Hi, we need a hotel delivery robot with two compartments that lock separately. Hotels will buy it from the catalogues of hotel suppliers, so it has to cope with the floors and lifts they already have, and the night porter has to be able to look after it. Guests order a toothbrush or a late supper, and nobody on the night shift has time to take it up. Plan for 3,000 a year. Parts and assembly should stay under €3,500 each.

It carries 15 kg in all. One compartment must take a box 280 mm wide, 360 deep and 250 high, the other the same but 200 high. A guest opens only their own, with a PIN or a code on their phone. An open door mustn't need any room outside the robot's outline, and a closing one mustn't push harder than 75 N. The robot has to pass a 550 mm gap, be at most 550 mm long and 1,100 high, and weigh no more than 65 kg, so that two people can lift it. We want 1.2 m/s and 7 hours on a charge. With a full load it will meet 15 mm door sills, 35 mm gaps at lifts and 10 degree ramps. It must stop by itself before stairs that go down.

It backs onto our wall dock, which gives 29 V at 5 A. The dock needs two flat, level contact strips in the middle of the robot's back, 100 x 14 mm each, centred 122 and 148 mm above the floor. There has to be an emergency stop to IEC 60204-1. If the robot dies in a lift door, one person must be able to roll it away, but it must never roll off by itself on a ramp.

The designer's answer:

**What a ramp, a sill and a staircase ask**

I estimate 53 kg, and allow for 56.5. With 15 kg on board, loads are worked at 71.5 kg.

- A 10 degree ramp pulls with 71.5 × 9.81 × sin 10° = 122 N. On two 140 mm tyres that is 4.3 N m each.
- Seven hours at an average of 65 W take 455 Wh.
- A 15 mm sill lifts the front casters while the drive wheels are still on the floor.
- Before stairs, the robot must see the edge from further away than it needs to stop.

**Four choices that fix the layout**

| Question | Chosen | Alternative | Why it loses |
|---|---|---|---|
| Doors | Two U-shaped doors that slide past each other | Hinged doors | About 380 mm wide, they swing that far into the corridor |
| Drive wheels | Midway, four casters | 160 mm further back | The robot sweeps a circle of 0.86 m when it turns, instead of 0.58 |
| Wheel mounting | Rockers | Fixed axles | With the front casters on a 15 mm sill, the tyres hang 8 mm clear |
| Structure | Bent sheet and extrusions | Stamped or cast chassis | At 3,000 a year, large dies weigh on the €3,500 |

The battery lies low between the wheels. Above it come a deck with the navigation computer and the lidar, then the tower on four pillars. The pillars leave a slot round the front for the lidar. The tower is 400 wide and the compartments 319, which leaves 40 mm a side for posts, rails, belts and panels.

**Keeping the tyres on the floor**

A wheel on a spring alone has the same grip whatever the load, and a strong spring lifts the tail when the robot brakes. So each drive wheel sits 99 mm behind a pivot, on a rocker with a front caster ahead of it. Driving forward, the caster touches the floor 61 mm ahead of the pivot. Each newton on it puts 61 / 99 = 0.62 N on the tyre, so the grip grows with the payload.

A light spring adds to that. Its rate is 81,500 × 2.8⁴ / (8 × 29.2³ × 9) = 2.8 N/mm. Squeezed from 104 to 82 mm it gives 62 N, which is 62 × 57 / 99 = 36 N at the tyre. I estimate 280 N on both tyres when loaded. Standing on the ramp then needs a friction of 122 / 280 = 0.44.

The hub motors give 5 N m rated and 9.5 peak. Climbing takes 4.3, and speeding up by 1 m/s² on the ramp 6.8. They turn at 1,230 deg/s, which is 1.5 m/s. A spring-applied brake of 6 N m in each hub holds the robot without power. A pull knob in the back lifts both brakes through cables.

**Two doors in one front**

The upper door slides down outside the lower one, and the lower door slides up behind the upper. Each travels 285 mm. An open door covers the other compartment, so only one can be reached at a time. The lowered upper door still stands 31 mm above its floor, which leaves about 286 mm of height to load through.

Each door runs on two ball rails. One cross shaft drives a belt on each side, so the door stays level. The pulleys move it 40 mm a turn: 0.25 N m gives 39 N, and 180 rpm gives 120 mm/s. The door opens in 2.4 s. The worm gear locks itself. A clutch set to 0.35 N m slips at 55 N on the door, so that a trapped hand can be freed without power. Set to 0.5 N m it would slip at 79, and with 13 N of weight the lower door could then push with 92. Motors and shafts lie in the 85 mm between the compartments.

**Materials and processes at 3,000 a year**

| Pieces | Material | Process | What it asks of the shape |
|---|---|---|---|
| Chassis pan, bulkheads | Structural steel S355, 3 mm | Laser, bend, powder | Round reliefs beside bends and wheel arches |
| Deck, tower floor | Mild steel S235, 3 mm | Laser, bend, powder | Flanges for stiffness |
| Door carriers | Mild steel S235, 1.5 mm | Laser, roll, powder | One bend that follows the door's corner |
| Posts | Aluminium 6063-T6 | Extrude, drill, anodise | Screw ports in the profiles, rail ribs in the front ones |
| Shelves, roof, back plate | Aluminium 5052-H32, 2 mm | Laser; shelves and roof bent | Clinched nuts or standoffs |
| Swing arms, pivot forks | Aluminium 6061-T6 | Saw, mill, ream | Plain bar sections |
| Base shells | PC-ABS | Injection mould, paint | Draft at both rims; side cores for the front one |
| Doors, panels, cap, sill | ABS | Injection mould, paint | 2.5 to 3 mm walls, draft |
| Fascia, liners | ABS | Injection mould | Compartments widen toward the front |
| Belt clamps | Sintered steel | Press, sinter | Teeth along the pressing direction |

Moulds pay here because the skins are large, curved and visible. Laser cutting needs no dies for the frame's sheets.

Bought parts are hub motors with brakes, casters, gearmotors, clutches, rails, belts, battery, lidar, depth camera, computers and screen. The screen takes the PIN, and a scanner behind its glass reads the guest's code.

**Stopping before the stairs**

Two distance sensors look 20 degrees down through the lidar slot and meet the floor about 730 mm ahead of the front casters. From the motors' full 1.5 m/s, braking by 1.7 m/s² with 30 ms of delay would take 1.5² / 3.4 + 0.045 = 0.71 m, and 20 mm in hand is too little. So the controller caps the speed at 1.2, which takes 1.2² / 3.4 + 0.036 = 0.46 m and leaves 270 mm.

The stop button makes the driver brake first. Power and brakes drop 1.4 s later, when the robot has been standing for over 0.6 s.

**Leads, assembly and service**

The doors carry no wires. One trunk climbs from the base behind the compartments. The front shell's leads end in a drawer connector that mates as the shell slides on. The leads of cap and rear shell have loops, so these parts come off before they are unplugged.

Rockers, bulkheads and casters go on the pan first, then electronics and deck. The tower is built beside it and bolted to the pillars. Doors, liners and panels follow, then the front shell, the battery and the rear shell. To change the battery, the rear shell comes off first, so that a hand can reach the plug. The battery then comes out through a hatch underneath, with the robot on its back. That is a job for two.

**Check against the brief**

The model below still lacks the changes named from here on; each holds up its release.

| Target | Verdict |
|---|---|
| 550 gap, 550 long, 1,100 high | Met: 420 × 490 × 1,001. It can't turn round inside the gap |
| 65 kg | Met by estimate: 53 to 56.5 |
| 15 kg payload | To be tested; a heavy load belongs in the lower compartment. A load cell must keep the robot from driving off with more in the upper one than ramp and brake tests allow; how it can weigh there, with the liner screwed to the back plate, has to be worked out |
| Boxes | Met: 319 wide, 409 deep, openings about 286 and 235 high |
| Only the guest's own door | Met in normal use; missed against force: about 37 N pushes the upper door down, the clutch's 55 less 18 of weight, and sets off the alarm. Each needs a bolt that catches only when the door is shut; its place, drive and leads have to be worked out |
| No room for open doors | Met |
| Door push 75 N | To be measured: the current limit allows 47 N + 13 N of weight = 60. If it fails, the clutch allows 55 + 13 = 68. The 7 N left must cover the clutch's scatter, which is to be measured too |
| 1.2 m/s | Met: the motors reach 1.5, and the controller caps them at 1.2 |
| 7 hours | Met by estimate with a new battery: 455 of 512 Wh. Aged below 89% of its capacity, it misses them; when to replace it, or a larger one, has to be worked out |
| 15 mm sill, loaded | To be tested; needs a run-up of 0.5 to 0.8 m/s, depending on the floor's grip |
| 35 mm gap | To be tested; a 63 mm caster sinks 5 mm |
| 10 degree ramp | Torque met: 4.3 N m a wheel, and some rolling drag, against a peak of 9.5; grip to be tested. Downhill the controller holds it to 0.15 m/s |
| Stairs | Forward to be tested, with 270 mm in hand at 1.2 m/s. Missed in reverse, where no sensor looks down. Two more must do so there, and set its reversing speed; their place, windows and leads have to be worked out |
| Dock | Met: strips flush at 122 and 148 |
| Emergency stop | Built as stop category 1; to be assessed |
| Roll away, hold on a ramp | Brake met: 6 N m against 4.3; grip to be tested. Missed, by estimate, nose down on 10 degrees with all 15 kg high and forward, and if somebody leaves the release knob out on a ramp. The load cell must prevent the first; the knob must spring back when let go, and be high and light enough to hold while rolling the robot, also from its front: now it sits 135 mm above the floor and takes 60 N. Its place, leverage and cables have to be worked out |
| Lifts that hotels already have | Not shown: the screen computer has a lift radio, but a lift needs its counterpart. You must tell us which lifts to expect, and who fits it |
| Night porter | Partly shown: the robot charges at its dock, and a stop is reset on the screen. Changing the battery takes two; who does that is a question for you |
| €3,500 | Not costed; parts and assembly must be, before release. Laser-cut frame, bare door edges and standard drives serve it |

Weak spots, all still open:

- A square 15 mm sill taken faster than about 0.6 m/s may bend the bulkheads' edges. The map's limit of 0.8 m/s at sills still allows that as a rare knock. Some floors need that speed, so stiffer edges must be worked out; they add weight.
- If the brakes drop at full speed on a floor with good grip, the body pitches forward. With all 15 kg high and forward, it could fall. The load cell must prevent that too.
- No sensor looks down at the back.
- The doors have no light barrier and rely on the force limit, which is still unmeasured. If they push harder than 75 N, current limit and clutch must be set lower.

design.py (build123d, millimetres) builds the pieces and their assembly, and ends with product, the parts list, where each made piece names the folder of its shop programs. Its other words: bodies: what moves as one, the first standing still; joins: how the copies of a body hold; joints: a tree, each at 0 in the pose drawn; stops: copies that meet at the end of a range; couples: gears, screws, belts and cables; rolls: how it runs on the floor; springs: their two ends; cables: drawn only; order: each copy with the way it comes from, and how far; show: about six seconds of the product at work; along: threaded on before the wire is fixed; carries: the load of its use; yearly: how many are made in a year; spec: the ratings, loads, sizes and flows of such a product; drives: what moves each axis; tools: tool points with their payload. Part 1 of 5:

FILE: design.py
"""Two-compartment hotel delivery robot. Front toward -y, origin on the floor between the drive wheels."""

import math
from functools import cache

from build123d import *


SIDES = (1, -1)  # right, left
DRAFT = 1.0
LEAST_DRAFT = 0.6
WALL = 3.0  # shells, cap, panels, upper door, liners
THIN_WALL = 2.5  # lower door, sill
ROOT_R, SMALL_ROOT_R = WALL / 2, 0.8  # in the corners where moulded walls meet; the small one where a face would sink over it
GATE_POCKET = 0.5  # in the seats of lenses and bezel, for their gates' vestiges
RIB, RIB_HEIGHT = 1.6, 3.0
BOSS, PILOT = 7.5, 2.7  # for 3.5 mm thread-forming screws
SMALL_BOSS, SMALL_PILOT = 6.0, 2.3  # for 2.9 mm thread-forming screws
GAP = 0.5  # fixed seams
FLOAT = 1  # each way, in the slots that let a long moulding grow and shrink on its screws
LEAD_IN = 0.4
CLEAR = {2.5: 2.9, 3: 3.4, 3.5: 3.9, 4: 4.5, 5: 5.5, 6: 6.6, 8: 9.0}
RUN_OUT = {5: 3, 6: 3, 8: 4}  # drilled below a blind thread
CLINCH_HOLE = {3: 4.2, 4: 5.4, 5: 6.4, 6: 8.7}
STANDOFF_HOLE = {3: 4.2, 4: 7.1}

# Tower skin
TOWER_X, TOWER_Y, TOWER_R = 200, 240, 70  # half width, half depth, corner
SEAM_Y = TOWER_Y - TOWER_R  # doors and rear panel meet the sides here
WAIST_Z = 275  # tower meets base
SILL_Z = 286.5
UPPER_DOOR_Z, SHOULDER_Z, DOOR_TOP_Z = 573, 925, 946
SHOULDER_Y = (-222, -202)  # the door's top edge falls to its shoulder between these
LOWER_DOOR_X, LOWER_DOOR_Y, LOWER_DOOR_R = 188.5, 226, 57
LOWER_DOOR_Z = (288, 600)  # its top edge
TRAVEL = 285
SLOT_X, SLOT_Z = 193.5, 325  # outer edge and lower end of the carriers' slot
STRIP_LAP, LIP_PLAY = 16, 0.3
CAP_Z, CAP_EDGE = 978, 4
SCREEN_TILT = 7
SCREEN_Y, RIDGE_Y, PLATEAU_X = -200, -15, 140
RIDGE_Z = CAP_Z + (RIDGE_Y - SCREEN_Y) * math.tan(math.radians(SCREEN_TILT))
GLASS = (266, 174, 2)
GLASS_START = 4
LCD = (228, 143, 5)  # 10.1 inch panel

# Base skin
BASE_X, BASE_Y, BASE_R, BASE_BOW = 210, 245, 72, 3200
BAND_X, BAND_BOW = 201.8, 50000  # the base narrows to this under the tower
BASE_SEAM_Y = 9
SKIRT_Z, SKIRT_SAG = 35, 4
BEAD_Z, TUCK = (39.5, 42), 1.2  # below the cheeks the skirt draws in, and comes out again in a bead along its rim
LEAN_Z = 226
CHEEK_Z, CHEEK_DEPTH, BROW = (102, 186), 3.5, 4
SHIELD_X = (31, 89)  # half width of the V at its foot and under the brow
FRONT_SLOT = (-117, 222, 251)  # y of its wall, z of its lips
REAR_SLOT = (52, 201, 234)
SLOT_FLARE, SLOT_R = 2.5, 2
LIDAR_Y, LIDAR_NOTCH, LIDAR_D, LIDAR_TOP = -165, 84, 58, 247
NOTCH_FLARE = 3  # degrees: the mould's halves shut on the sides of the lidar's notch
LIDAR_BODY, LIDAR_FOOT, LIDAR_SPACER = 68, 3, 30
CAMERA, CAMERA_AT = (80, 14, 11), (-220, 230)  # (y, z) of its lens, under the lidar's plane
CAMERA_TILT, CAMERA_PITCH, CAMERA_THREAD = 12, 45, 4  # between the slot's lips it sees from 17 degrees below level to 41 above
STOP_Z, WELL_D, WELL_FLOOR_D, WELL_DEPTH = 160, 54, 44, 16
STOP_HOLE = 22.3  # IEC 60947-5-1 panel hole
OVAL_Z, OVAL, OVAL_THICK = 205, (50, 23), 1.5
SONAR_X, SONAR_D, SONAR_SLEEVE = 12.5, 16, 19.5
LENS_Z, LENS_X, LENS_END_Y, LENS_THICK, LENS_PLAY = (165, 184), (81, 93), (-206, -188), 1.5, 0.2
LENS_GATE_X, LENS_GATE, OVAL_GATE = 115, 6, 3
GRILLE_AT, GRILLE_D, GRILLE_PITCH, GRILLE_HOLE = (-144, 123), 46, 5, 2
SCOOP_Y, SCOOP_Z, SCOOP_LENGTH, SCOOP_FLOOR_X, PAD_X = 2, (68, 215), 22, 208, 205
POWER_AT, POWER_D = (-40, 250), 19
JACK_AT, JACK_D = (88, 252), 8
CONTACT_Z, CONTACT_PITCH, CONTACT = 135, 26, (100, 14, 3)
CONTACT_PAD, CONTACT_SCREW_X, CONTACT_SCREW, CONTACT_SINK, BLOCK_SCREW_X = (112, 50), 36, 12, 6.8, 68
VENT_Z, VENT_PITCH, VENTS = 178, 9, 13
SERVICE_X, SERVICE_Z, SERVICE_HOLE = 112, 135, 31  # two wells in the back, like the stop button's: brake release on the right, main switch on the left
COUPLER_X, COUPLER_Z, COUPLER_Y, COUPLER_PITCH = 84, 200, -224, 46  # the drawer connector that takes all leads of the front shell
DROP_X, DROP_TILT, DROP_WINDOW = 120, 20, (26, -221, -183)  # the drop sensors look ahead and down through the roof of the lidar slot

# Chassis
STEEL = 3.0
PAN_Z, STEP_Z = 36, 82  # undersides of the battery well and of the caster steps
PAN_X, PAN_Y, PAN_R, WELL_Y = 190, 235, 60, 114
FLOOR_Z, STEP_TOP = PAN_Z + STEEL, STEP_Z + STEEL
BULKHEAD_Y, BULKHEAD_X, BULKHEAD_FLANGE = 120, 188, 28
BULKHEAD_BOLTS = [(x, BULKHEAD_Y + 18) for x in (-176, 0, 176)]
DECK_Z, DECK_X, DECK_Y, DECK_FLANGE, DECK_FLANGE_Y = 182, 201, 148, 36, 60
DECK_TOP = DECK_Z + STEEL
WING_X, WING_Z, WING_SCREW = DECK_X - STEEL - 0.5, (128, DECK_Z - 8), (48, 163)  # the bulkheads' wings keep the chassis square; the deck drops over them with 1 mm of play, and their screws draw them out
WING_RELIEF, WING_RELIEF_R, ARCH_R = 25, 12, 12  # a caster's knock bends the sheets under each wing and at the wheel arches' corners
STAY, STAY_ROOT, STAY_TIP = PAD_X - DECK_X, 50, 26  # it bears 380 N at the skirt
STAY_SCREWS = [(BASE_SEAM_Y + y * 15, 167) for y in SIDES]
CLAW_X, CLAW_GUSSET = (31, 92), 20
PILLAR, PILLAR_X, PILLAR_CROSS = 20, 156, 13
PILLAR_Y = (FRONT_SLOT[0] + WALL + PILLAR / 2, REAR_SLOT[0] - WALL - PILLAR / 2)
TOWER_FLOOR_Z = 263
TOWER_FLOOR_TOP = TOWER_FLOOR_Z + STEEL
PILLAR_MID = (DECK_TOP + TOWER_FLOOR_Z) / 2
GROMMET_HOLE = 28
TRUNK_AT, BULKHEAD_WAYS, BACK_WAYS = (0, 22), [(x * 75, 134) for x in SIDES], [(x * 112, 580) for x in SIDES]
RELEASE_WAYS, SMALL_GROMMET_HOLE = [(x * 120, 140) for x in SIDES], 9
SERVICE_Y, SERVICE_TAB, KEY_PIN, KEY_RISE, KNOB_D, KNOB_TOP = 222.5, 44, 3, 16, 26, 20  # the deck's two rear tabs; a pin keeps what is set in them from turning
COUPLER, COUPLER_FLANGE, COUPLER_WALL, COUPLER_GRIP = (34, 10, 26), 3, 3, 8
SOCKET_Y, SOCKET_DEEP, SOCKET_SCREW_Y = COUPLER_Y + COUPLER[2] - COUPLER_GRIP, 30, -183

# Wheels and suspension
TRACK, TYRE_D, TYRE_WIDTH, RIM_D = 340, 140, 45, 112
AXLE_D, AXLE_FLAT = 16, 6.5
# Each arm is a rocker, with the drive wheel behind its pivot and a front caster before it, so that the tyres take a share of the load.
# Braking throws weight on that caster, which gives the tyre back what the pivot's height takes from it
PIVOT_Y, PIVOT_Z, PIN_D, BUSH_D, BUSH_FLANGE = -99, 55, 10, 12, 1
ARM_X, ARM_WIDTH, ARM_UNDER, ARM_TOP, ARM_ENDS, ARM_RAKE = 128, 28, 64, 94, (-10.5, 133), 15
LUG_DROP, LUG_FLAT, LUG_BACK, LUG_R = 9, 5, 10, 2
CASTER_PAD, NECK, NECK_END, NECK_BOLTS, NECK_THREAD = 64, 34, 38, (5, 29), 15  # the caster arm lies in a step of the swing arm; y from the pivot
ROCKER_WAY, ROCKER_WAY_Z = CASTER_PAD + 6, (70, 101)  # its opening in pan and bulkhead
FORK_GAP, FORK_CHEEK, FORK_FOOT, FORK_TOE_HIGH, FORK_LENGTH, FORK_BAR = ARM_WIDTH + 2 * BUSH_FLANGE + 0.4, 5, 5.5, 8, 24, 80
FORK_ROOT_R, FORK_TOE_R = 1.5, 1  # they end under the bushes' flanges and under the pin's head
FORK_SCREW_X, FORK_DOWEL_X, DOWEL = (30, 52), (-9, 41), (4, 8)  # outward from the arm; the dowels set the wheel's direction
DOWEL_TIGHT, DOWEL_FREE = DOWEL[0] - 0.01, DOWEL[0] + 0.1  # pressed into the fork; the play in the pan takes up the scatter of their pitch, and turns a wheel by 0.1 degree
AXLE_CLAMP, AXLE_CLAMP_PITCH = (ARM_WIDTH, 50, 8), 32
# The springs add to the tyres' grip, but they also lift the tail: their preload is low enough that the rear casters stay down in a quick stop
# and nose down on a 10 degree ramp, also with the whole payload in the upper compartment
SPRING_Y, SPRING_D, SPRING_WIRE, SPRING_COILS, SPRING_FREE = -42, 32, 2.8, 9, 104
SEAT_D, SEAT_THICK, SPIGOT_D, SPIGOT_BORE, SPIGOT_HEIGHT = 35, 3, 24.4, 19.6, 10
SPRING_LENGTH = DECK_Z - ARM_TOP - 2 * SEAT_THICK
BUFFER_D, BUFFER_STUD, BUMP_HEIGHT, BUMP_Y, DROOP_HEIGHT, DROOP_Y = 20, 8, 35, -14, 15, -43
CASTER_X, CASTER_Y, CASTER_D, CASTER_TRAIL = 129, 178, 63, 18
CASTER_WHEEL, CASTER_SPAN, CASTER_TURN = 15, 40, 198
CASTER_PLATE, CASTER_HOLES, CASTER_TOP, CASTER_RACE = 60, 45, 3, 7
BELLY_Y = 94  # of the stepped buffer under the pan
LEVER_R, LEVER_X, LEVER_THICK, WIRE_X, RELEASE_TRAVEL = 38, 143.5, 2.5, 140.5, 14  # the brakes' hand release
CABLE_STOP, CABLE_STOP_SCREWS, CABLE_STOP_THREAD = 3, (8, 86), 11  # (x from the arm's middle, z)

# Battery and electrics
BATTERY, BATTERY_Y = (190, 150, 118), -6
BATTERY_WAY = (BATTERY[0] / 2 + 9, BATTERY[1] / 2 + 2.5)  # half of the window in the pan, through which it is changed with the robot on its back
GUIDE_X, GUIDE_Y, GUIDE_HEIGHT, RELIEF, RELIEF_R = BATTERY[0] / 2 + 1, 75, 20, 22, 10  # flanges along the window: they guide the battery, and bridge the wheel arches
PAD, PAD_SET = 8, 5.5  # free, and squeezed
STRAP, STRAP_X, STRAP_WIDTH, STRAP_FOOT = 2.5, 58, 25, 28
BATTERY_Z = PAN_Z + PAD_SET
STRAP_HEIGHT = BATTERY_Z + BATTERY[2] - FLOOR_Z
STRAP_SCREWS = [(x * STRAP_X, BATTERY_Y + y * (BATTERY[1] / 2 + 19)) for x in SIDES for y in SIDES]
TRAY_SCREWS = [(x * 30, BATTERY_Y + y * (BATTERY[1] / 2 + 15)) for x in SIDES for y in SIDES]
BATTERY_PLUG, POLE_PITCH, DATA_DROP, BATTERY_PLUG_AT = (8, 24, 16), 7.2, 9, (-78, 104)  # XT60 with signal pins
BATTERY_GRIP = (100, 44, 24)
DRIVER, DRIVER_Y = (150, 76, 31), -190
DRIVER_SCREWS = [(x * 80, DRIVER_Y + y * 22) for x in SIDES for y in SIDES]
DROP_SENSOR, DROP_PITCH, DROP_BRACKET = (24, 16, 10), 32, 42
DROP_TIP, DROP_HEEL_Y, DROP_SCREW_Y = (-170, 256), -122, -129  # (y, z) of the bracket's lower end
COMPUTER, COMPUTER_AT = (104, 104, 45), (-69, -42)
COMPUTER_SCREWS = [(COMPUTER_AT[0] + x * 35, COMPUTER_AT[1] + y * 57) for x in SIDES for y in SIDES]
LIDAR_SCREWS = [(x * 31, LIDAR_Y + y * 31) for x in SIDES for y in SIDES]
FAN, FAN_HOLES, FAN_THICK = 60, 50, 15
SPEAKER_SCREWS = [(156, GRILLE_AT[1] + z * 15) for z in SIDES]
RESISTOR, RESISTOR_SCREWS = (25, 20, 12), [(-x, z) for x, z in SPEAKER_SCREWS]
PCB, BOARD_R, BOARD_HOLE, STANDOFF = 1.6, 3, 3.2, 8
POWER_BOARD, POWER_BOARD_AT, POWER_HOLE_PITCH = (180, 78), (0, 191), (140, 68)
CONTROL_BOARD, CONTROL_BOARD_AT = (100, 80), (72, -48)
DOOR_BOARD, DOOR_BOARD_Z = (110, 80), 590
LIGHT_BOARD, LIGHT_HOLES, LED_RISE, LIGHT_AT = (80, 26), ((-26, -7), (26, -7)), 8, (120, -224)
MIC_BOARD_D, MIC_RING, MIC_Y, MIC_Z, MIC_SCREW_X = 76, 30, 50, 984, 14
GASKET, GASKET_SET = 2, 1.4  # free, and squeezed
# Where the plugs stand on each board, from its middle
POWER_PLUGS = {"battery": (-52, -26), "battery data": (-83, -18), "drive": (54, -24), "release": (83, -16), "charge": (-52, 32), "jack": (-83, 18), "computer": (-83, 0), "trunk": (68, 6), "control": (48, 33), "stop": (83, 18), "interlock": (83, 1), "fan": (26, 33)}
CONTROL_PLUGS = {"power": (-22, 33), "driver": (43, -10), "computer": (-43, 12), "button": (-43, -4), "stop": (43, 10), "left light": (-33, -33), "left drop": (-21, -33), "left sonar": (-7, -33), "right sonar": (7, -33), "right drop": (21, -33), "right light": (33, -33)}
DOOR_PLUGS = {"trunk": (16, 33), "tablet": (14, -33), "lower motor": (-50, 0), "upper motor": (50, 0), "lower lamp": (-28, 35), "upper lamp": (-28, -35), "lower shut": (50, 13), "upper open": (50, 23), "lower open": (50, -13), "upper shut": (50, -23)}
LIGHT_PLUG, MIC_PLUG = (0, -6), (0, 14)

# Tower frame
POST_X, POST_WEB, POST_STEP, PORT_D, PORT_THREAD = 166.5, 4.5, 7, 11, 14
POST_Y, POST_STEP_Y = (-165, -33), -100
PORTS = [(POST_X + PORT_D / 2, POST_Y[0] + PORT_D / 2), (POST_X + PORT_D / 2, POST_Y[1] - PORT_D / 2)]
REAR_POST_Y, REAR_POST = 150, (19, 40)
POST_LENGTH = 692
ROOF_Z = TOWER_FLOOR_TOP + POST_LENGTH
SHEET = 2.0
ROOF_TOP = ROOF_Z + SHEET
ROOM_X, ROOM_BACK_Y, ROOM_R = 159.5, 200, 12  # compartments, at their back walls; draft widens them toward the doors
ROOMS = {"lower": (310, 235), "upper": (630, 315)}  # floor, height
MOUTH_Y, LINER_DRAFT, SPRUE_D = -186, 0.5, 5
SHELF_Z = [floor - WALL for floor, height in ROOMS.values()]
SHELF_FLANGE, SHELF_SCREW_DROP = 21, 12
SHELF_X, POST_LEAD_IN = POST_X - 0.5, 2  # a shelf slides in past the posts' round edges with 1 mm of play; its screws then draw the flanges out
SHELF_SCREW_Y = (-128, PORTS[1][1], 161)
LIPS, LINER_SEAL, LINER_SEAL_SET = {"lower": 6, "upper": 12}, 3, 2  # the lips keep loads and spills in; the foam is free, and squeezed
PANEL_STUDS = {POST_X + POST_WEB: [(-129, 332)], POST_X + POST_WEB + POST_STEP: [(PORTS[1][1], z) for z in (520, 760)], POST_X + PORT_D: [(REAR_POST_Y, z) for z in (332, 680)]}  # (y, z), by the x of their seats
STUD_COLLAR, BALL_D, SOCKET_D, SOCKET_LENGTH, SOCKET_FLANGE = 3, 5.4, 8, 8, 1
FASCIA_X, FASCIA_Y, FASCIA_R, FASCIA_WALL, FASCIA_TOP, FASCIA_SCREW_X = 181.5, 213, 44, 3.5, 973.5, 60
FASCIA_FACE = FASCIA_WALL - FASCIA_Y
ROOF_SCREW_Z, ROOF_FLANGE = ROOF_Z + 10.5, 15.5
BACK_Y, BACK_X, BACK_Z = 212.5, 150, (284, 944)
BACK_SCREW_X, LINER_BOSS_X = 110, 130
REAR_SCREWS = [(x * 75, z) for x in SIDES for z in (340, 680, 880)]
REAR_STANDOFF = 12
SILL_SCREWS = [(x * a, y) for x in SIDES for a, y in ((55, -225), (168, -211))]
CAP_PROPS = [(x * 124, -45) for x in SIDES]
CAP_STUDS, CAP_SCREWS = [[(x * 100, y) for x in SIDES] for y in (-198, 224)]
CAP_STUD, CAP_SHOULDER, CAP_HEAD, CAP_SLIDE = 10, 5, 8, 7.5  # the cap slides forward, and its studs lock under the roof
TABLET, TABLET_Y = (120, 76, 15), 150
TABLET_SCREWS = [(x * 65, TABLET_Y + y * 25) for x in SIDES for y in SIDES]
SCANNER, SCANNER_AT = (30, 16, 28), (65, -35)  # it looks up through a clear window in the border of the glass
SCANNER_SCREWS = [(SCANNER_AT[0] + x * 21, SCANNER_AT[1]) for x in SIDES]
LAMP_DROP, LAMP_WINDOW, PANE = 30, (60, 10), 2
SEAL = (5, 2.5)

# Door drives
RAIL, RAIL_Z, RAIL_PITCH = (12, 8, 330), 447.5, 25  # MGN12
CARRIAGE, CARRIAGE_HOLES, CARRIAGE_THREAD = (27, 13, 45.4), 20, 3.5  # MGN12H
RAIL_BUFFER = 10
RAIL_DATUM = (1.5, 2)  # the rib of the post that a rail lies against
RAIL_HOLES = [RAIL_Z + 15 + RAIL_PITCH * k for k in range(13)]
RAIL_SCREW_Z = RAIL_HOLES[::4]
SHAFT_Z, SHAFT_D, SHAFT_FLAT, SHAFT_CHAMFER, BEARING_D, BELT_CENTRES = 588, 8, 0.5, 0.5, 16, 340
SHAFT_PLAY = 0.01  # g6: bearings, pulleys and gearmotor slide on
IDLER_Z = SHAFT_Z + BELT_CENTRES
BEARING_SEAT = BEARING_D - 0.01  # M7 for an F688
TEETH, BELT_PITCH, BELT_WIDTH, BELT_BACK = 20, 2, 6, 0.63  # 2GT
PULLEY_R = TEETH * BELT_PITCH / (2 * math.pi) - 0.25  # over the teeth
BELT_RISE = 2.2  # the belt's edge over the rail's seat
CLAMP, CLAMP_PLATE, CLAMP_HEEL = (12, 8, 30), 1.2, 0.5  # it joins the belt's ends, 7 teeth of each, and squeezes the back by 0.13
CLAMP_SCREW_RISE, CLAMP_SCREWS, CLAMP_BOLTS = 10.6, 13, 22
CLAMP_SETTING = 1  # the carrier slides so far up and down on it, to level the door
IDLER_SHOULDER, IDLER_HEAD, TAKE_UP = 10, 9, 2  # a screw through the roof draws the idler up, to 20 N in each run of the belt
YOKE_WIDTH, YOKE_LEG, YOKE_Z = 14, 4.5, (-6, 10, 18)
CARRIER, MAST, WASHER = 1.5, 24, 0.5
DOOR_BOSS = 5
MOTOR_X, GEARBOX, MOTOR_HOLES = 60, (30, 52, 40), [(y, z * 14) for y in (11, -22) for z in SIDES]
TORQUE_X, TORQUE_PIN, TORQUE_HOLE, TORQUE_GAP = GEARBOX[0] / 2 + 18, 12, 8, 4
CLUTCH_D, CLUTCH_LENGTH, HUB_D, HUB_LENGTH = 26, 30, 16, 8  # the slip clutch between gearmotor and cross shaft, and the hubs at its two ends
SENSOR, SENSOR_HOLES = (12, 12, 26), 16


class Door:
    """Where the parts of one door's drive lie on the right post, with the door shut."""

    def __init__(self, step, rail_y, belt_y, carriage_z, clamp_z, plate_z, sensor_z, inside_y, bend, way):
        self.seat_x = POST_X + POST_WEB + step
        self.carrier_x = self.seat_x + CARRIAGE[1]
        self.rail_y, self.belt_y, self.carriage_z, self.clamp_z = rail_y, belt_y, carriage_z, clamp_z
        self.plate_z, self.sensor_z, self.bend, self.way = plate_z, sensor_z, bend, way
        self.boss_y = inside_y + DOOR_BOSS
        self.bosses = [(92, plate_z[0] + 20), (120, sum(plate_z) / 2), (92, plate_z[1] - 20)]
        self.clamp_y = belt_y - PULLEY_R + CLAMP[1] / 2
        self.belt_x = self.seat_x + BELT_RISE + BELT_WIDTH / 2


LOW_CARRIAGE_Z = RAIL_Z + (RAIL[2] - TRAVEL) / 2
LOWER = Door(0, -139, -112, LOW_CARRIAGE_Z, 615, (400, 574), (404, 913), THIN_WALL - LOWER_DOOR_Y, 48, 1)
UPPER = Door(POST_STEP, -84, -56, LOW_CARRIAGE_Z + TRAVEL, 615 + TRAVEL, (626, 800), (345, 913), WALL - TOWER_Y, 60, -1)
DOORS = (LOWER, UPPER)


# ---------------------------------------------------------------- planes, sketches and features


def tan(degrees):
    return math.tan(math.radians(degrees))


def level(z, way=1):
    """Sketch plane (x, y) at height z; facing down, its second axis is -y."""
    return Plane((0, 0, z), (1, 0, 0), (0, 0, way))


def front(y):
    """Sketch plane (x, z) at y, facing -y."""
    return Plane.XZ.offset(-y)


def side(x):
    """Sketch plane (y, z) at x, facing +x."""
    return Plane.YZ.offset(x)


def spot(x, y, z, way=(0, 0, 1)):
    """A place whose z axis points that way."""
    return Plane((x, y, z), (0, 1, 0) if abs(way[0]) > 0.5 else (1, 0, 0), way).location


UP, DOWN, FORE, AFT, RIGHT, LEFT = (0, 0, 1), (0, 0, -1), (0, -1, 0), (0, 1, 0), (1, 0, 0), (-1, 0, 0)


def outline(*corners):
    """A polygon of corners (u, v), or (u, v, radius) where it is rounded."""
    turn = sum(a[0] * b[1] - a[1] * b[0] for a, b in zip(corners, corners[1:] + corners[:1]))
    with BuildSketch() as sketch:
        Polygon(*[c[:2] for c in (corners if turn > 0 else corners[::-1])], align=None)
        for u, v, radius in (c for c in corners if len(c) > 2 and c[2]):
            fillet(sketch.vertices().sort_by_distance((u, v, 0))[0], radius)
    return sketch.sketch


def both_sides(*corners):
    """An outline that is symmetric about u = 0, from its right half."""
    return outline(*corners, *[(-c[0], *c[1:]) for c in corners[::-1] if c[0]])


def oblong(u0, u1, v0, v1, radius=0):
    return outline((u0, v0, radius), (u1, v0, radius), (u1, v1, radius), (u0, v1, radius))


def bent(points, thick, radius=None):
    """Section of a bent sheet; the points run along the face that has the metal on its left."""
    radius = radius or thick
    ways = [Vector(b[0] - a[0], b[1] - a[1]).normalized() for a, b in zip(points, points[1:])]
    near, far = [], []
    for k, point in enumerate(points):
        before, after = ways[max(k - 1, 0)], ways[min(k, len(ways) - 1)]
        turn = math.copysign(1, before.cross(after).Z) if 0 < k < len(ways) else 0
        shift = (before + after) * (thick / (1 + before.dot(after)))
        near.append((*point, {1: radius + thick, -1: radius, 0: 0}[turn]))
        far.append((point[0] - shift.Y, point[1] + shift.X, {1: radius, -1: radius + thick, 0: 0}[turn]))
    return outline(*near, *far[::-1])


def prism(plane, sketch, amount, taper=0, mode=Mode.ADD):
    return extrude(plane * sketch, amount, dir=plane.z_dir, taper=taper, mode=mode)


def block(x0, x1, y0, y1, z0, z1, mode=Mode.ADD):
    with Locations(((x0 + x1) / 2, (y0 + y1) / 2, (z0 + z1) / 2)):
        Box(abs(x1 - x0), abs(y1 - y0), abs(z1 - z0), mode=mode)


def pegs(places, d, length, taper=0, mode=Mode.ADD):
    """Round pegs that reach back from their places, d across there and growing by the taper."""
    with Locations(*places):
        down = (Align.CENTER, Align.CENTER, Align.MAX)
        if taper:
            Cone(d / 2 + length * tan(taper), d / 2, length, align=down, mode=mode)
        else:
            Cylinder(d / 2, length, align=down, mode=mode)


def holes(places, d, depth, taper=0):
    pegs(places, d, depth, -taper, Mode.SUBTRACT)


def drilled(places, thread, depth):
    """Blind tapped holes: the thread, and the drill's run-out and point below it."""
    core, more = {5: 4.2, 6: 5, 8: 6.8}[thread], RUN_OUT[thread]
    holes(places, thread, depth)
    holes(places, core, depth + more)
    with Locations(*[p * Pos(0, 0, -depth - more) for p in places]):
        Cone(0, core / 2, core / 2 / tan(59), align=(Align.CENTER, Align.CENTER, Align.MAX), mode=Mode.SUBTRACT)


def countersunk(places, d, sink, depth):
    holes(places, d, depth)
    holes(places, sink, (sink - d) / 2, 45)


def slots(plane, points, d, depth):
    """Upright slots for screws."""
    with BuildSketch() as sketch:
        with Locations(*points):
            SlotCenterToCenter(2 * FLOAT, d, rotation=90)
    prism(plane, sketch.sketch, -depth, mode=Mode.SUBTRACT)


def on_level(points, z, way=UP):
    return [spot(x, y, z, way) for x, y in points]


def on_front(points, y, way=FORE):
    return [spot(x, y, z, way) for x, z in points]


def on_side(points, x, way=None):
    return [spot(x, y, z, way or (math.copysign(1, x), 0, 0)) for y, z in points]


def grid(at, pitch_u, pitch_v):
    """The four corners of a hole pattern."""
    return [(at[0] + u * pitch_u / 2, at[1] + v * pitch_v / 2) for u in SIDES for v in SIDES]


def about(points, at):
    return tuple((x - at[0], y - at[1]) for x, y in points)


def board_holes(size, at=(0, 0)):
    return grid(at, size[0] - 10, size[1] - 10)


def turned(*corners, mode=Mode.ADD):
    """A body of revolution about z, from its (radius, z) corners."""
    revolve(Plane.XZ * outline(*corners), Axis.Z, mode=mode)


def handed(part, hand):
    """The right-hand part, or its mirror image."""
    with BuildPart() as piece:
        add(part)
        if hand < 0:
            mirror(about=Plane.YZ, mode=Mode.REPLACE)
    return piece.part


# ---------------------------------------------------------------- base shells

SERVICES = [(x * SERVICE_X, SERVICE_Z) for x in SIDES]
COUPLER_SCREWS = [(COUPLER_X + x * COUPLER_PITCH / 2, COUPLER_Z) for x in SIDES]


def bow_centre(half, bow, lead, end):
    return Vector(half - bow * math.cos(math.radians(lead)), BASE_SEAM_Y - end * bow * math.sin(math.radians(lead)))


def base_plan(half, length, corner, bow, lead, end, inset):
    """Plan of the front (end -1) or rear half of the base: bowed sides, round corners, a flat end."""
    centre, y = bow_centre(half, bow, lead, end), end * (length - corner)
    hub = Vector(centre.X + math.sqrt((bow - corner) ** 2 - (y - centre.Y) ** 2), y)
    start = Vector(centre.X + math.sqrt((bow - inset) ** 2 - (BASE_SEAM_Y - centre.Y) ** 2), BASE_SEAM_Y)
    blend = centre + (hub - centre).normalized() * (bow - inset)
    tip = Vector(hub.X, end * (length - inset))
    with BuildSketch() as plan:
        with BuildLine():
            RadiusArc(start, blend, -end * (bow - inset))
            RadiusArc(blend, tip, -end * (corner - inset))
            mirror(about=Plane.YZ)
            Line(tip, (-tip.X, tip.Y))
            Line(start, (-start.X, start.Y))
        make_face()
    return plan.sketch


def flank(y, z):
    """The place on the left side of the base where it leans in, with z pointing out."""
    def point(y, z):
        end, share = math.copysign(1, y - BASE_SEAM_Y), (z - LEAN_Z) / (WAIST_Z - LEAN_Z)
        low, high = [(c := bow_centre(half, bow, lead, end)).X + math.sqrt(bow**2 - (y - c.Y) ** 2) for half, bow, lead in ((BASE_X, BASE_BOW, DRAFT), (BAND_X, BAND_BOW, LEAST_DRAFT))]
        return Vector(-low - share * (high - low), y, z)
    here = point(y, z)
    return Plane(here, point(y + 1, z) - here, (point(y, z + 1) - here).cross(point(y + 1, z) - here)).location


def wells(end):
    return [spot(0, -BASE_Y, STOP_Z, FORE)] if end < 0 else on_front(SERVICES, BASE_Y, AFT)


def well_edges(edges, end, depth):
    """The circles of the wells at that depth."""
    centres = [(well * Pos(0, 0, -depth)).position for well in wells(end)]
    return [e for e in edges if any(all(abs((e @ k).Y - c.Y) < 0.01 and (e @ k - c).length < WELL_D / 2 + WALL for k in (0, 0.5, 1)) for c in centres)]


@cache
def base_body(end, inset=0.0):
    """The front (end -1) or rear half of the base as a solid, inset from its skin."""
    def skirt(back=0, tuck=0):
        return base_plan(BASE_X, BASE_Y - back, BASE_R, BASE_BOW, DRAFT, end, inset + tuck)
    rows = [(SKIRT_Z - 2 * SKIRT_SAG, skirt()), (BEAD_Z[0], skirt()), (BEAD_Z[1], skirt(tuck=TUCK)), (CHEEK_Z[0], skirt()), (LEAN_Z, skirt()), (WAIST_Z, base_plan(BAND_X, TOWER_Y, TOWER_R, BAND_BOW, LEAST_DRAFT, end, inset))]
    brow_z = CHEEK_Z[1] + BROW - 0.4 * inset
    if end < 0:
        rows[-2:-2] = [(brow_z - BROW, skirt(CHEEK_DEPTH)), (brow_z, skirt())]
    wall_y, low, high = FRONT_SLOT if end < 0 else REAR_SLOT
    wall_y, mouth_y = wall_y - end * inset, end * (BASE_Y + 1)
    with BuildPart() as body:
        loft([level(z) * plan for z, plan in rows], ruled=True)
        if end < 0:
            def shield(flare):
                return both_sides((SHIELD_X[0] + flare, CHEEK_Z[0]), (SHIELD_X[1] + flare, brow_z))
            loft([front(inset - BASE_Y) * shield(-0.4 * inset), front(inset - BASE_Y + 5) * shield(5 - 0.4 * inset)], ruled=True)
        slope = math.degrees(math.atan((WELL_D - WELL_FLOOR_D) / 2 / WELL_DEPTH))
        holes(wells(end), WELL_D + 2 * inset / math.cos(math.radians(slope)), WELL_DEPTH + inset, slope)
        fillet(well_edges(body.edges(), end, WELL_DEPTH + inset), ROOT_R + inset)
        corner = SLOT_R * (1 + inset / WALL)
        slot = outline((mouth_y, low - inset), (wall_y, low + SLOT_FLARE - inset, corner), (wall_y, high - SLOT_FLARE + inset, corner), (mouth_y, high + inset))
        prism(side(-2 * BASE_X), slot, 4 * BASE_X, mode=Mode.SUBTRACT)
    return body.part


@cache
def base_room(end):
    """The inside of a shell, rounded where the slot and the wells meet the skin."""
    wall_y, low, high = FRONT_SLOT if end < 0 else REAR_SLOT
    with BuildPart() as room:
        add(base_body(end, WALL))
        round_slot = [e for e in room.edges() if e.length < 1.5 * BASE_X and all(low - WALL < v.Z < high + WALL for v in e.vertices())]
        fillet(round_slot + well_edges(room.edges(), end, WALL), ROOT_R)
    return room.part


def base_rims(end):
    """Side view of a shell: away from the seam the upper rim falls and the lower one rises, which is their draft."""
    seam, tip = BASE_SEAM_Y + end * GAP / 2, end * (BASE_Y + 1)
    return outline((seam, SKIRT_Z - SKIRT_SAG), (tip, SKIRT_Z), (tip, WAIST_Z - 2.6), (seam, WAIST_Z - 0.2))


def gate_pocket(gate):
    """A shallow notch to both sides of an edge on v = 0, for a gate of that width."""
    return both_sides((gate / 2 + 1, -GATE_POCKET), (gate / 2 + 2, 0), (gate / 2 + 1, GATE_POCKET))


@cache
def lens_room(play=0.0):
    """Where the right light's lens lies, smaller by the play; without play it is the seat, with the pocket for the gate."""
    low, high = LENS_Z[0] + play, LENS_Z[1] - play
    with BuildPart() as room:
        prism(front(-TOWER_Y / 2), outline((LENS_X[0] + 2 * play, low, 1), (BASE_X, low), (BASE_X, high), (LENS_X[1] + play, high, 8)), BASE_Y)
        ends = outline((-BASE_Y - 5, low - 1), (LENS_END_Y[0] - play - 1, low - 1, 10), (LENS_END_Y[1] - play + 1, high + 1), (-BASE_Y - 5, high + 1))
        prism(side(0), ends, 2 * BASE_X, mode=Mode.INTERSECT)
        if not play:
            prism(front(-SEAM_Y), Pos(LENS_GATE_X, low) * gate_pocket(LENS_GATE), BASE_Y - SEAM_Y)
        add(base_body(-1, LENS_THICK), mode=Mode.SUBTRACT)
    return room.part


@cache
def make_lens(hand):
    with BuildPart() as lens:
        add(lens_room(LENS_PLAY))
        add(base_body(-1), mode=Mode.INTERSECT)
    return handed(lens.part, hand)


@cache
def shell_side_cuts(hand):
    """What the front shell's side cores form: screw scoops with their holes, and the speaker grille on the right."""
    with BuildPart() as cuts:
        for z in SCOOP_Z:
            scoop = outline((SCOOP_Y + 4.5, z - 5, 4), (SCOOP_Y + 4.5, z + 5, 4), (SCOOP_Y - SCOOP_LENGTH, z + 2, 1.5), (SCOOP_Y - SCOOP_LENGTH, z - 2, 1.5))
            prism(side(SCOOP_FLOOR_X), scoop, 10)
        pegs(on_side([(SCOOP_Y, z) for z in SCOOP_Z], BASE_X + 5), CLEAR[3], BASE_X + 5 - PAD_X + 1)
        if hand > 0:
            mesh = [((u + v % 2 / 2) * GRILLE_PITCH, v * GRILLE_PITCH) for u in range(-5, 6) for v in range(-4, 5)]
            pegs(on_side([(GRILLE_AT[0] + u, GRILLE_AT[1] + v) for u, v in mesh if math.hypot(u, v) < GRILLE_D / 2], BASE_X + 5), GRILLE_HOLE, 18)
    return handed(cuts.part, hand)


def pan_claws(end):
    """Ribs that take the edge of the caster step between them."""
    for x in (hand * x for hand in SIDES for x in CLAW_X):
        upper, lower = [Plane((x, end * (BASE_Y - WALL + 0.5), z), (1, 0, 0), (0, -end, 0)) for z in (STEP_TOP + 1.6, STEP_Z - 1.6)]
        for root in (upper, lower):
            prism(root, oblong(-6, 6, -1.2, 1.2), 13, DRAFT)
        loft([lower.offset(run) * oblong(-half, half, *sorted((0, -end * drop))) for run, half, drop in ((0, 1, CLAW_GUSSET), (12, 0.8, 2))], ruled=True)


def stay_pads(end, heights, half):
    """Pads or ribs beside the seam, with which a shell lies on the stays."""
    for hand in SIDES:
        for z in heights:
            loft([front(BASE_SEAM_Y + end * run) * oblong(*sorted((hand * x, hand * BASE_X)), z - h, z + h) for run, x, h in ((0, PAD_X + 0.1, half), (99, PAD_X - 0.9, half + 1))], ruled=True)


def light_screws(hand):
    z = sum(LENS_Z) / 2 - LED_RISE
    return [(hand * LIGHT_AT[0] + u, z + v) for u, v in LIGHT_HOLES]


def shell_screws(end):
    return [(x * PILLAR_X, PILLAR_MID - end * PILLAR_CROSS) for x in SIDES]


NOTCH_Y = CAMERA_AT[0] - 3.5


def notch_half(y):
    return LIDAR_NOTCH / 2 + (y - NOTCH_Y) * tan(NOTCH_FLARE)


def lidar_notch():
    """The lidar and the depth camera stand in the slot's floor, and come in from behind."""
    wall_y, low, high = FRONT_SLOT
    plan = both_sides((LIDAR_NOTCH / 2, NOTCH_Y, 3), (notch_half(wall_y + 2 * WALL), wall_y + 2 * WALL))
    with BuildPart() as notch:
        prism(level(low - 2 * WALL), plan, high - SLOT_FLARE - low + 2 * WALL)
    return notch.part


def drop_window(hand, top=WAIST_Z):
    """The room over one of the two windows in the slot's roof, which a core forms from above."""
    wide, fore, aft = DROP_WINDOW
    with BuildPart() as window:
        prism(level(LIDAR_TOP), Pos(hand * DROP_X, 0) * oblong(-wide / 2, wide / 2, fore, aft, 4), top - LIDAR_TOP)
    return window.part


WELL_FLOOR = spot(0, WELL_DEPTH - BASE_Y, STOP_Z, FORE)


@cache
def front_shell_blank():
    """The front shell as it leaves the mould."""
    with BuildPart() as shell:
        add(base_body(-1))
        add(base_room(-1), mode=Mode.SUBTRACT)
        with BuildPart(mode=Mode.PRIVATE) as pads:
            stay_pads(-1, SCOOP_Z, 6)
            for hand in SIDES:
                pegs(on_front(light_screws(hand), LIGHT_AT[1], AFT), SMALL_BOSS, 20, DRAFT)
            pegs(on_front(COUPLER_SCREWS, COUPLER_Y, AFT), SMALL_BOSS, 20, DRAFT)
            add(base_body(-1, WALL / 2), mode=Mode.INTERSECT)
        add(pads.part)
        prism(side(-2 * BASE_X), base_rims(-1), 4 * BASE_X, mode=Mode.INTERSECT)
        pan_claws(-1)
        add(lidar_notch(), mode=Mode.SUBTRACT)
        for hand in SIDES:
            add(handed(lens_room(), hand), mode=Mode.SUBTRACT)
            window = outline(*[(hand * x, z, 2) for x, z in ((LENS_X[0] + 7, LENS_Z[0] + 3), (178, LENS_Z[0] + 3), (178, LENS_Z[1] - 3), (LENS_X[1] + 4, LENS_Z[1] - 3))])
            prism(front(-SEAM_Y - 30), window, 60, mode=Mode.SUBTRACT)
            holes(on_front(light_screws(hand), LIGHT_AT[1], AFT), SMALL_PILOT + 0.1, 14, 0.5)
            add(shell_side_cuts(hand), mode=Mode.SUBTRACT)
            add(drop_window(hand), mode=Mode.SUBTRACT)
        holes(on_front(COUPLER_SCREWS, COUPLER_Y, AFT), SMALL_PILOT + 0.1, BASE_Y + COUPLER_Y - WALL - 0.5, 0.5)
        with BuildSketch(front(OVAL_THICK - BASE_Y)):
            with Locations((0, OVAL_Z)):
                SlotOverall(OVAL[0] + 2 * LENS_PLAY, OVAL[1] + 2 * LENS_PLAY)
                with GridLocations(0, OVAL[1] + 2 * LENS_PLAY, 1, 2):  # the bezel fits either way up
                    add(gate_pocket(OVAL_GATE))
        extrude(amount=OVAL_THICK, mode=Mode.SUBTRACT)
        holes(on_front([(x * SONAR_X, OVAL_Z) for x in SIDES], -BASE_Y), SONAR_SLEEVE + 0.5, WALL)
        holes(on_front(shell_screws(-1), FRONT_SLOT[0]), CLEAR[4], WALL)
    return shell.part


def make_front_shell():
    with BuildPart() as shell:
        add(front_shell_blank())
        holes([flank(*POWER_AT) * Pos(0, 0, 2)], POWER_D + 0.2, WALL + 4)
        holes([WELL_FLOOR], STOP_HOLE, WALL)
    return shell.part


def block_screws():
    return [(x * BLOCK_SCREW_X, CONTACT_Z) for x in SIDES]


BLOCK_Y = BASE_Y - WALL - 8  # the contact block's flange lies on bosses that end here


@cache
def rear_shell_blank():
    """The rear shell as it leaves the mould."""
    with BuildPart() as shell:
        add(base_body(1))
        add(base_room(1), mode=Mode.SUBTRACT)
        with BuildPart():
            stay_pads(1, [SCOOP_Z[0] + z * 5 for z in SIDES], RIB / 2)
            add(base_body(1, WALL / 2), mode=Mode.INTERSECT)
        prism(side(-2 * BASE_X), base_rims(1), 4 * BASE_X, mode=Mode.INTERSECT)
        pan_claws(1)
        pegs(on_front(block_screws(), BLOCK_Y), SMALL_BOSS, 9, DRAFT)
        holes(on_front(block_screws(), BLOCK_Y), SMALL_PILOT, 8.5)
        with BuildSketch(front(BASE_Y)):
            with Locations((0, CONTACT_Z)):
                RectangleRounded(CONTACT_PAD[0] + 1, CONTACT_PAD[1] + 1, 5.5)
            with Locations((0, VENT_Z)):
                with GridLocations(VENT_PITCH, 0, VENTS, 1):
                    SlotOverall(20, 4, rotation=90)
        extrude(amount=WALL, mode=Mode.SUBTRACT)
        holes(on_front(shell_screws(1), REAR_SLOT[0], AFT), CLEAR[4], WALL)
        holes(on_front(SERVICES, BASE_Y - WELL_DEPTH, AFT), SERVICE_HOLE, WALL)
    return shell.part


def make_rear_shell():
    with BuildPart() as shell:
        add(rear_shell_blank())
        holes([flank(*JACK_AT) * Pos(0, 0, 2)], JACK_D + 0.2, WALL + 4)
    return shell.part


def make_oval_bezel():
    """Its face lies on z = 0; the ultrasonic heads are bedded in silicone in the two sleeves behind it."""
    heads = [(x * SONAR_X, 0) for x in SIDES]
    with BuildPart() as bezel:
        with BuildSketch():
            SlotOverall(*OVAL)
        extrude(amount=-OVAL_THICK)
        pegs(on_level(heads, -OVAL_THICK), SONAR_SLEEVE, 5, -DRAFT)
        holes(on_level(heads, 0), SONAR_D + 0.2, 3)
        holes(on_level(heads, -OVAL_THICK - 5, DOWN), SONAR_D + 0.6, 3.5, 3.3)
    return bezel.part


# ---------------------------------------------------------------- tower skin


def nose(half, depth, corner, inset=0.0):
    """Plan of a front that wraps round both corners, as far back as the seam."""
    y = inset - depth
    with BuildSketch() as plan:
        add(both_sides((half - inset, y, corner - inset), (half - inset, 0)))
        add(oblong(-2 * half, 2 * half, -2 * depth, -SEAM_Y), mode=Mode.INTERSECT)
    return plan.sketch


def wrap_round(half, depth, corner, wall, edges):
    """A shallow U-shaped wall, trimmed to its edges as seen from the side."""
    prism(level(0), nose(half, depth, corner), 2 * CAP_Z)
    prism(level(0), nose(half, depth, corner, wall), 2 * CAP_Z, mode=Mode.SUBTRACT)
    prism(side(-2 * half), edges, 4 * half, mode=Mode.INTERSECT)


def plain_edges(low, high, depth):
    """Side view of a U-shaped cover whose rims have draft."""
    rise = (depth - SEAM_Y) * tan(LEAST_DRAFT)
    return outline((-depth - 1, low), (-SEAM_Y, low + rise), (-SEAM_Y, high - rise), (-depth - 1, high))


def ribs(y, across, low, high):
    """A grid of ribs behind a front wall."""
    rows = round((high - low) / 90)
    with BuildSketch() as lattice:
        with Locations((0, (low + high) / 2)):
            with GridLocations(0, (high - low) / rows, 1, rows + 1):
                Rectangle(2 * across + RIB, RIB)
            with GridLocations(across * 2 / 5, 0, 6, 1):
                Rectangle(RIB, high - low)
    prism(front(y), lattice.sketch, -RIB_HEIGHT)


def insert_bosses(door):
    """Bosses for the M3 inserts that take the carriers."""
    places = on_front([(hand * x, z) for hand in SIDES for x, z in door.bosses], door.boss_y, AFT)
    pegs(places, BOSS, DOOR_BOSS, DRAFT)
    holes(places, 4, DOOR_BOSS)


def door_top(gap=0.0):
    """The seam over the upper door, from the front to the side."""
    return [(-TOWER_Y - 1, DOOR_TOP_Z + gap), (SHOULDER_Y[0] + gap / 2, DOOR_TOP_Z - 0.2 + gap, 12), (SHOULDER_Y[1] + gap / 2, SHOULDER_Z - 0.5 + gap, 6)]


def make_upper_door():
    edges = outline((-TOWER_Y - 1, UPPER_DOOR_Z), (-SEAM_Y, UPPER_DOOR_Z + 0.8), (-SEAM_Y, SHOULDER_Z - 0.9), *door_top()[::-1])
    with BuildPart() as door:
        wrap_round(TOWER_X, TOWER_Y, TOWER_R, WALL, edges)
        ribs(WALL - TOWER_Y, 129, UPPER_DOOR_Z + 12, DOOR_TOP_Z - 12)
        insert_bosses(UPPER)
    return door.part


def make_lower_door():
    with BuildPart() as door:
        wrap_round(LOWER_DOOR_X, LOWER_DOOR_Y, LOWER_DOOR_R, THIN_WALL, plain_edges(*LOWER_DOOR_Z, LOWER_DOOR_Y))
        ribs(THIN_WALL - LOWER_DOOR_Y, 129, LOWER_DOOR_Z[0] + 12, LOWER_DOOR_Z[1] - 12)
        insert_bosses(LOWER)
    return door.part


WELL_BOTTOM_Y = BACK_Y + REAR_STANDOFF


def rear_wells():
    with BuildPart() as wells:
        pegs(on_front(REAR_SCREWS, -TOWER_Y), 11, TOWER_Y - WELL_BOTTOM_Y - THIN_WALL, -DRAFT)
    return wells.part


def make_rear_panel():
    """Drawn facing -y like the doors, and turned round in the assembly."""
    with BuildPart() as panel:
        wrap_round(TOWER_X, TOWER_Y, TOWER_R, WALL, plain_edges(WAIST_Z, SHOULDER_Z, TOWER_Y))
        ribs(WALL - TOWER_Y, 110, WAIST_Z + 20, SHOULDER_Z - 20)
        depth = TOWER_Y - WELL_BOTTOM_Y
        pegs(on_front(REAR_SCREWS, -WELL_BOTTOM_Y, AFT), 14.5, depth - 1, DRAFT)
        add(rear_wells(), mode=Mode.SUBTRACT)
        holes(on_front(REAR_SCREWS[1::3], -TOWER_Y), CLEAR[4], depth)
        slots(front(-TOWER_Y), REAR_SCREWS[::3] + REAR_SCREWS[2::3], CLEAR[4], depth)
    return panel.part

@cache
def make_side_panel(hand):
    inside, y0, y1 = TOWER_X - WALL, WALL + 1 - SEAM_Y, SEAM_Y - GAP
    with BuildPart() as panel:
        prism(side(inside), oblong(y0, y1, WAIST_Z + GAP, SHOULDER_Z - GAP), WALL)
        # The cap's skirt holds this lip, and its two props bear on the posts
        block(inside - LIP_PLAY, inside - 2.7, y0 + 25, y1 - 10, SHOULDER_Z - 3, SHOULDER_Z + 20)
        block(inside, inside - LIP_PLAY, y0 + 25, y1 - 10, SHOULDER_Z - 3, SHOULDER_Z - GAP)
        for y in (SHELF_SCREW_Y[0], REAR_POST_Y - 11):
            prism(side(LOWER.seat_x), oblong(y - RIB / 2, y + RIB / 2, SHOULDER_Z + 7, SHOULDER_Z + 19), inside - 2 - LOWER.seat_x, -LEAST_DRAFT)
        with BuildSketch(side(inside)):
            with Locations((62, (WAIST_Z + SHOULDER_Z) / 2)):
                with GridLocations(0, 96, 1, 7):
                    Rectangle(180 + RIB, RIB)
                with GridLocations(90, 0, 3, 1):
                    Rectangle(RIB, 576)
        extrude(amount=-RIB_HEIGHT)
        for seat, points in PANEL_STUDS.items():  # bosses for the rubber sockets, which snap on the posts' ball studs and let the panel grow
            x = seat + STUD_COLLAR + SOCKET_FLANGE
            pegs(on_side(points, x, LEFT), SOCKET_D + 3.2, inside + 1 - x, LEAST_DRAFT)
            holes(on_side(points, x, LEFT), SOCKET_D, inside - x, 0.5)
    return handed(panel.part, hand)


STRIP_LENGTH = SHOULDER_Z - WAIST_Z - 2 * GAP


def strip_section():
    inside, y = TOWER_X - WALL, 1 - SEAM_Y
    return [(SLOT_X, y), (TOWER_X, y, 1), (TOWER_X, y + WALL), (inside, y + WALL), (inside, y + WALL + STRIP_LAP), (inside - 2, y + WALL + STRIP_LAP), (inside - 2, y + WALL), (SLOT_X, y + WALL)]


def make_edge_strip():
    """An angle that is bonded behind the side panel's front edge; z = 0 is its middle."""
    with BuildPart() as strip:
        extrude(outline(*strip_section()), STRIP_LENGTH / 2, both=True)
    return strip.part


def make_sill():
    with BuildPart() as sill:
        for inset, top, mode in ((0, SILL_Z, Mode.ADD), (THIN_WALL, SILL_Z - THIN_WALL, Mode.SUBTRACT)):
            loft([level(WAIST_Z) * nose(TOWER_X, TOWER_Y, TOWER_R, inset), level(top) * nose(TOWER_X, TOWER_Y, TOWER_R, inset + 0.25)], ruled=True, mode=mode)
        fillet([e for e in sill.edges() if abs((e @ 0.5).Z - SILL_Z + THIN_WALL) < 0.01 and (e @ 0.5).Y < -SEAM_Y - 1], SMALL_ROOT_R)
        prism(level(WAIST_Z - 2), nose(FASCIA_X, FASCIA_Y, FASCIA_R, -GAP), 20, mode=Mode.SUBTRACT)
        feet = on_level(SILL_SCREWS, TOWER_FLOOR_TOP, DOWN)
        pegs(feet, BOSS - 0.5, SILL_Z - 1 - TOWER_FLOOR_TOP, DRAFT)
        holes(feet, PILOT + 0.1, SILL_Z - THIN_WALL - TOWER_FLOOR_TOP, 0.5)
    return sill.part


def make_sill_seal():
    """Foam strip on which the lower door closes."""
    with BuildPart() as seal:
        prism(level(0), nose(LOWER_DOOR_X, LOWER_DOOR_Y, LOWER_DOOR_R), SEAL[1])
        prism(level(0), nose(LOWER_DOOR_X, LOWER_DOOR_Y, LOWER_DOOR_R, SEAL[0]), SEAL[1], mode=Mode.SUBTRACT)
    return seal.part


SCREEN = Plane((0, SCREEN_Y, CAP_Z), (1, 0, 0), (0, -tan(SCREEN_TILT), 1))


@cache
def cap_body(inset=0.0):
    """The cap as a solid: it rises under the screen to a ridge, and falls to the back and the sides."""
    def ring(z, x, y0, y1, radius):
        return level(z - inset) * oblong(inset - x, x - inset, y0 + inset, y1 - inset, radius - inset)

    def skirt(z, more=0.0):
        k = (z - SHOULDER_Z) * tan(LEAST_DRAFT) + more
        return ring(z, TOWER_X - k, k - TOWER_Y, TOWER_Y - k, TOWER_R - k)
    rise = RIDGE_Z - CAP_Z
    with BuildPart() as body:
        loft([skirt(SHOULDER_Z - 10), skirt(CAP_Z)], ruled=True)
        fillet(body.faces().sort_by(Axis.Z)[-1].edges(), CAP_EDGE - inset)
        with BuildPart():
            loft([skirt(CAP_Z, CAP_EDGE + 0.5), ring(CAP_Z + 0.6 * rise, PLATEAU_X + 26, -225, 140, 55), ring(RIDGE_Z, PLATEAU_X, -215, RIDGE_Y + 45, 40)])
            split(bisect_by=SCREEN.offset(-inset), keep=Keep.BOTTOM)
    return body.part


def microphones():
    return [(MIC_RING * math.sin(k * math.pi / 3), MIC_RING * math.cos(k * math.pi / 3)) for k in range(6)]


def mic_screws():
    return [(x * MIC_SCREW_X, MIC_Y) for x in SIDES]


def glass_outline(grow=0.0):
    return oblong(-GLASS[0] / 2 - grow, GLASS[0] / 2 + grow, GLASS_START - grow, GLASS_START + GLASS[1] + grow, 6 + grow)


def microphone_places():
    return on_level([(x, MIC_Y + y) for x, y in microphones()], MIC_Z + GASKET_SET, DOWN)


def microphone_ports():
    with BuildPart() as ports:
        pegs(microphone_places(), 2, 20, LEAST_DRAFT)
    return ports.part


def under_cap():
    """Side view of all that lies below the cap's rim."""
    brow, bend, shoulder = door_top(1.5)
    return outline(brow, bend, (shoulder[0], SHOULDER_Z + GAP, 6), (2 * TOWER_Y, SHOULDER_Z + GAP), (2 * TOWER_Y, 0), (-2 * TOWER_Y, 0), (-2 * TOWER_Y, brow[1]))


def make_top_cap():
    with BuildPart() as cap:
        add(cap_body())
        add(cap_body(WALL), mode=Mode.SUBTRACT)
        with BuildPart(mode=Mode.PRIVATE) as inside:
            pegs(on_level(CAP_PROPS, ROOF_TOP, DOWN), 12, 45, LEAST_DRAFT)
            pegs(on_level(CAP_STUDS + CAP_SCREWS, ROOF_TOP, DOWN), BOSS - 0.5, 35, DRAFT)
            pegs(on_level(mic_screws(), MIC_Z, DOWN), SMALL_BOSS, 20, DRAFT)
            pegs(microphone_places(), SMALL_BOSS, 20, DRAFT)
            add(cap_body(WALL / 2), mode=Mode.INTERSECT)
        add(inside.part)
        prism(SCREEN.offset(-1), glass_outline(2.5), -GLASS[2] - 1.5)
        prism(SCREEN.offset(-GLASS[2]), glass_outline(0.4), 5, -SCREEN_TILT - DRAFT, Mode.SUBTRACT)
        window = oblong(-LCD[0] / 2 - 1, LCD[0] / 2 + 1, SCREEN_Y + GLASS_START + 4, SCREEN_Y + GLASS_START + GLASS[1] - 5, 1.5)
        prism(level(CAP_Z - 10), window, 40, mode=Mode.SUBTRACT)
        add(microphone_ports(), mode=Mode.SUBTRACT)
        holes(on_level(CAP_PROPS, ROOF_TOP, DOWN), 9, 32, LEAST_DRAFT)
        holes(on_level(CAP_STUDS + CAP_SCREWS, ROOF_TOP, DOWN), PILOT + 0.1, CAP_Z - WALL - 1 - ROOF_TOP, 0.5)
        holes(on_level(mic_screws(), MIC_Z, DOWN), SMALL_PILOT + 0.1, 11, 0.5)
        prism(side(-2 * TOWER_X), under_cap(), 4 * TOWER_X, mode=Mode.SUBTRACT)
    return cap.part


# ---------------------------------------------------------------- compartments


def room_section(name, y, grow=0.0):
    """A compartment's section at y: its floor is level, and the other sides open toward the front."""
    floor, height = ROOMS[name]
    opening = (ROOM_BACK_Y - y) * tan(LINER_DRAFT)
    return front(y) * oblong(-ROOM_X - opening - grow, ROOM_X + opening + grow, floor - grow, floor + height + 2 * opening + grow, ROOM_R + grow)


def liner_middle(name):
    return ROOMS[name][0] + ROOMS[name][1] / 2


def liner_screws(name):
    return grid((0, liner_middle(name)), 2 * LINER_BOSS_X, ROOMS[name][1] - 50)


def lamp_z(name):
    return sum(ROOMS[name]) - LAMP_DROP


def lamp_screws(name):
    return [(u, lamp_z(name) - LED_RISE + v) for u, v in LIGHT_HOLES]


LINER_BACK_Y = ROOM_BACK_Y + WALL
LAMP_Y = LINER_BACK_Y + 7.5


def make_liner(name):
    with BuildPart() as liner:
        loft([room_section(name, y, WALL) for y in (MOUTH_Y, LINER_BACK_Y)], ruled=True)
        fillet(liner.faces().sort_by(Axis.Y)[-1].edges(), 3 + WALL)
        with BuildPart(mode=Mode.SUBTRACT) as room:
            loft([room_section(name, y) for y in (MOUTH_Y, ROOM_BACK_Y)], ruled=True)
            fillet(room.faces().sort_by(Axis.Y)[-1].edges(), 3)
        for points, y, d, pilot in ((liner_screws(name), BACK_Y, BOSS, PILOT), (lamp_screws(name), LAMP_Y, SMALL_BOSS, SMALL_PILOT)):
            pegs(on_front(points, y, AFT), d, y - LINER_BACK_Y, 2 * DRAFT)
            holes(on_front(points, y, AFT), pilot, y - LINER_BACK_Y + 1.2)
        pegs(on_front([(0, liner_middle(name))], BACK_Y + SHEET, AFT), SPRUE_D, BACK_Y + SHEET - LINER_BACK_Y, DRAFT)  # the sprue's stub is the pilot in the back plate
        with BuildSketch(front(LINER_BACK_Y)):
            with Locations((0, lamp_z(name))):
                SlotOverall(*LAMP_WINDOW)
        extrude(amount=WALL, mode=Mode.SUBTRACT)
    return liner.part


def make_liner_seal(name):
    """Foam strip round a liner's mouth, which the fascia squeezes."""
    with BuildPart() as seal:
        extrude(room_section(name, MOUTH_Y, WALL), LINER_SEAL, dir=FORE)
        extrude(room_section(name, MOUTH_Y), LINER_SEAL, dir=FORE, mode=Mode.SUBTRACT)
    return seal.part


def make_lamp_window():
    with BuildPart() as pane:
        with BuildSketch():
            RectangleRounded(LAMP_WINDOW[0] + 10, LAMP_WINDOW[1] + 8, 3)
        extrude(amount=PANE)
    return pane.part


def fascia_screws(shelves=SHELF_Z):
    return [(x * FASCIA_SCREW_X, z - SHELF_SCREW_DROP) for x in SIDES for z in shelves]


def fascia_top_screws():
    return [(x * FASCIA_SCREW_X, ROOF_SCREW_Z) for x in SIDES]


THROAT_Y = (MOUTH_Y - LINER_SEAL_SET, -FASCIA_Y - 1)


def fascia_throat(name, wall=0.0, lip=0.0, mode=Mode.ADD):
    """The passage from a liner's mouth to the front, or the outside of its wall; both have draft for the core."""
    floor, height = ROOMS[name]
    opening = (ROOM_BACK_Y - MOUTH_Y) * tan(LINER_DRAFT)
    draft = (THROAT_Y[0] - THROAT_Y[1]) * tan(LEAST_DRAFT) * (1 if wall else -1)
    sections = [front(y) * oblong(-ROOM_X - opening - grow, ROOM_X + opening + grow, floor + lip - grow, floor + height + 2 * opening + grow, ROOM_R + grow) for y, grow in zip(THROAT_Y, (wall, wall + draft))]
    loft(sections, ruled=True, mode=mode)


def behind_fascia(edges):
    """Those edges round the throats that lie in the back of the fascia's wall."""
    back = nose(FASCIA_X, FASCIA_Y, FASCIA_R, FASCIA_WALL).wire()

    def in_back(p):
        return p.Y < MOUTH_Y and any(-WALL < p.Z - floor < height + ROOM_R for floor, height in ROOMS.values()) and back.distance_to((p.X, p.Y, 0)) < 0.01
    return [e for e in edges if all(in_back(e @ k) for k in (0, 0.5, 1))]
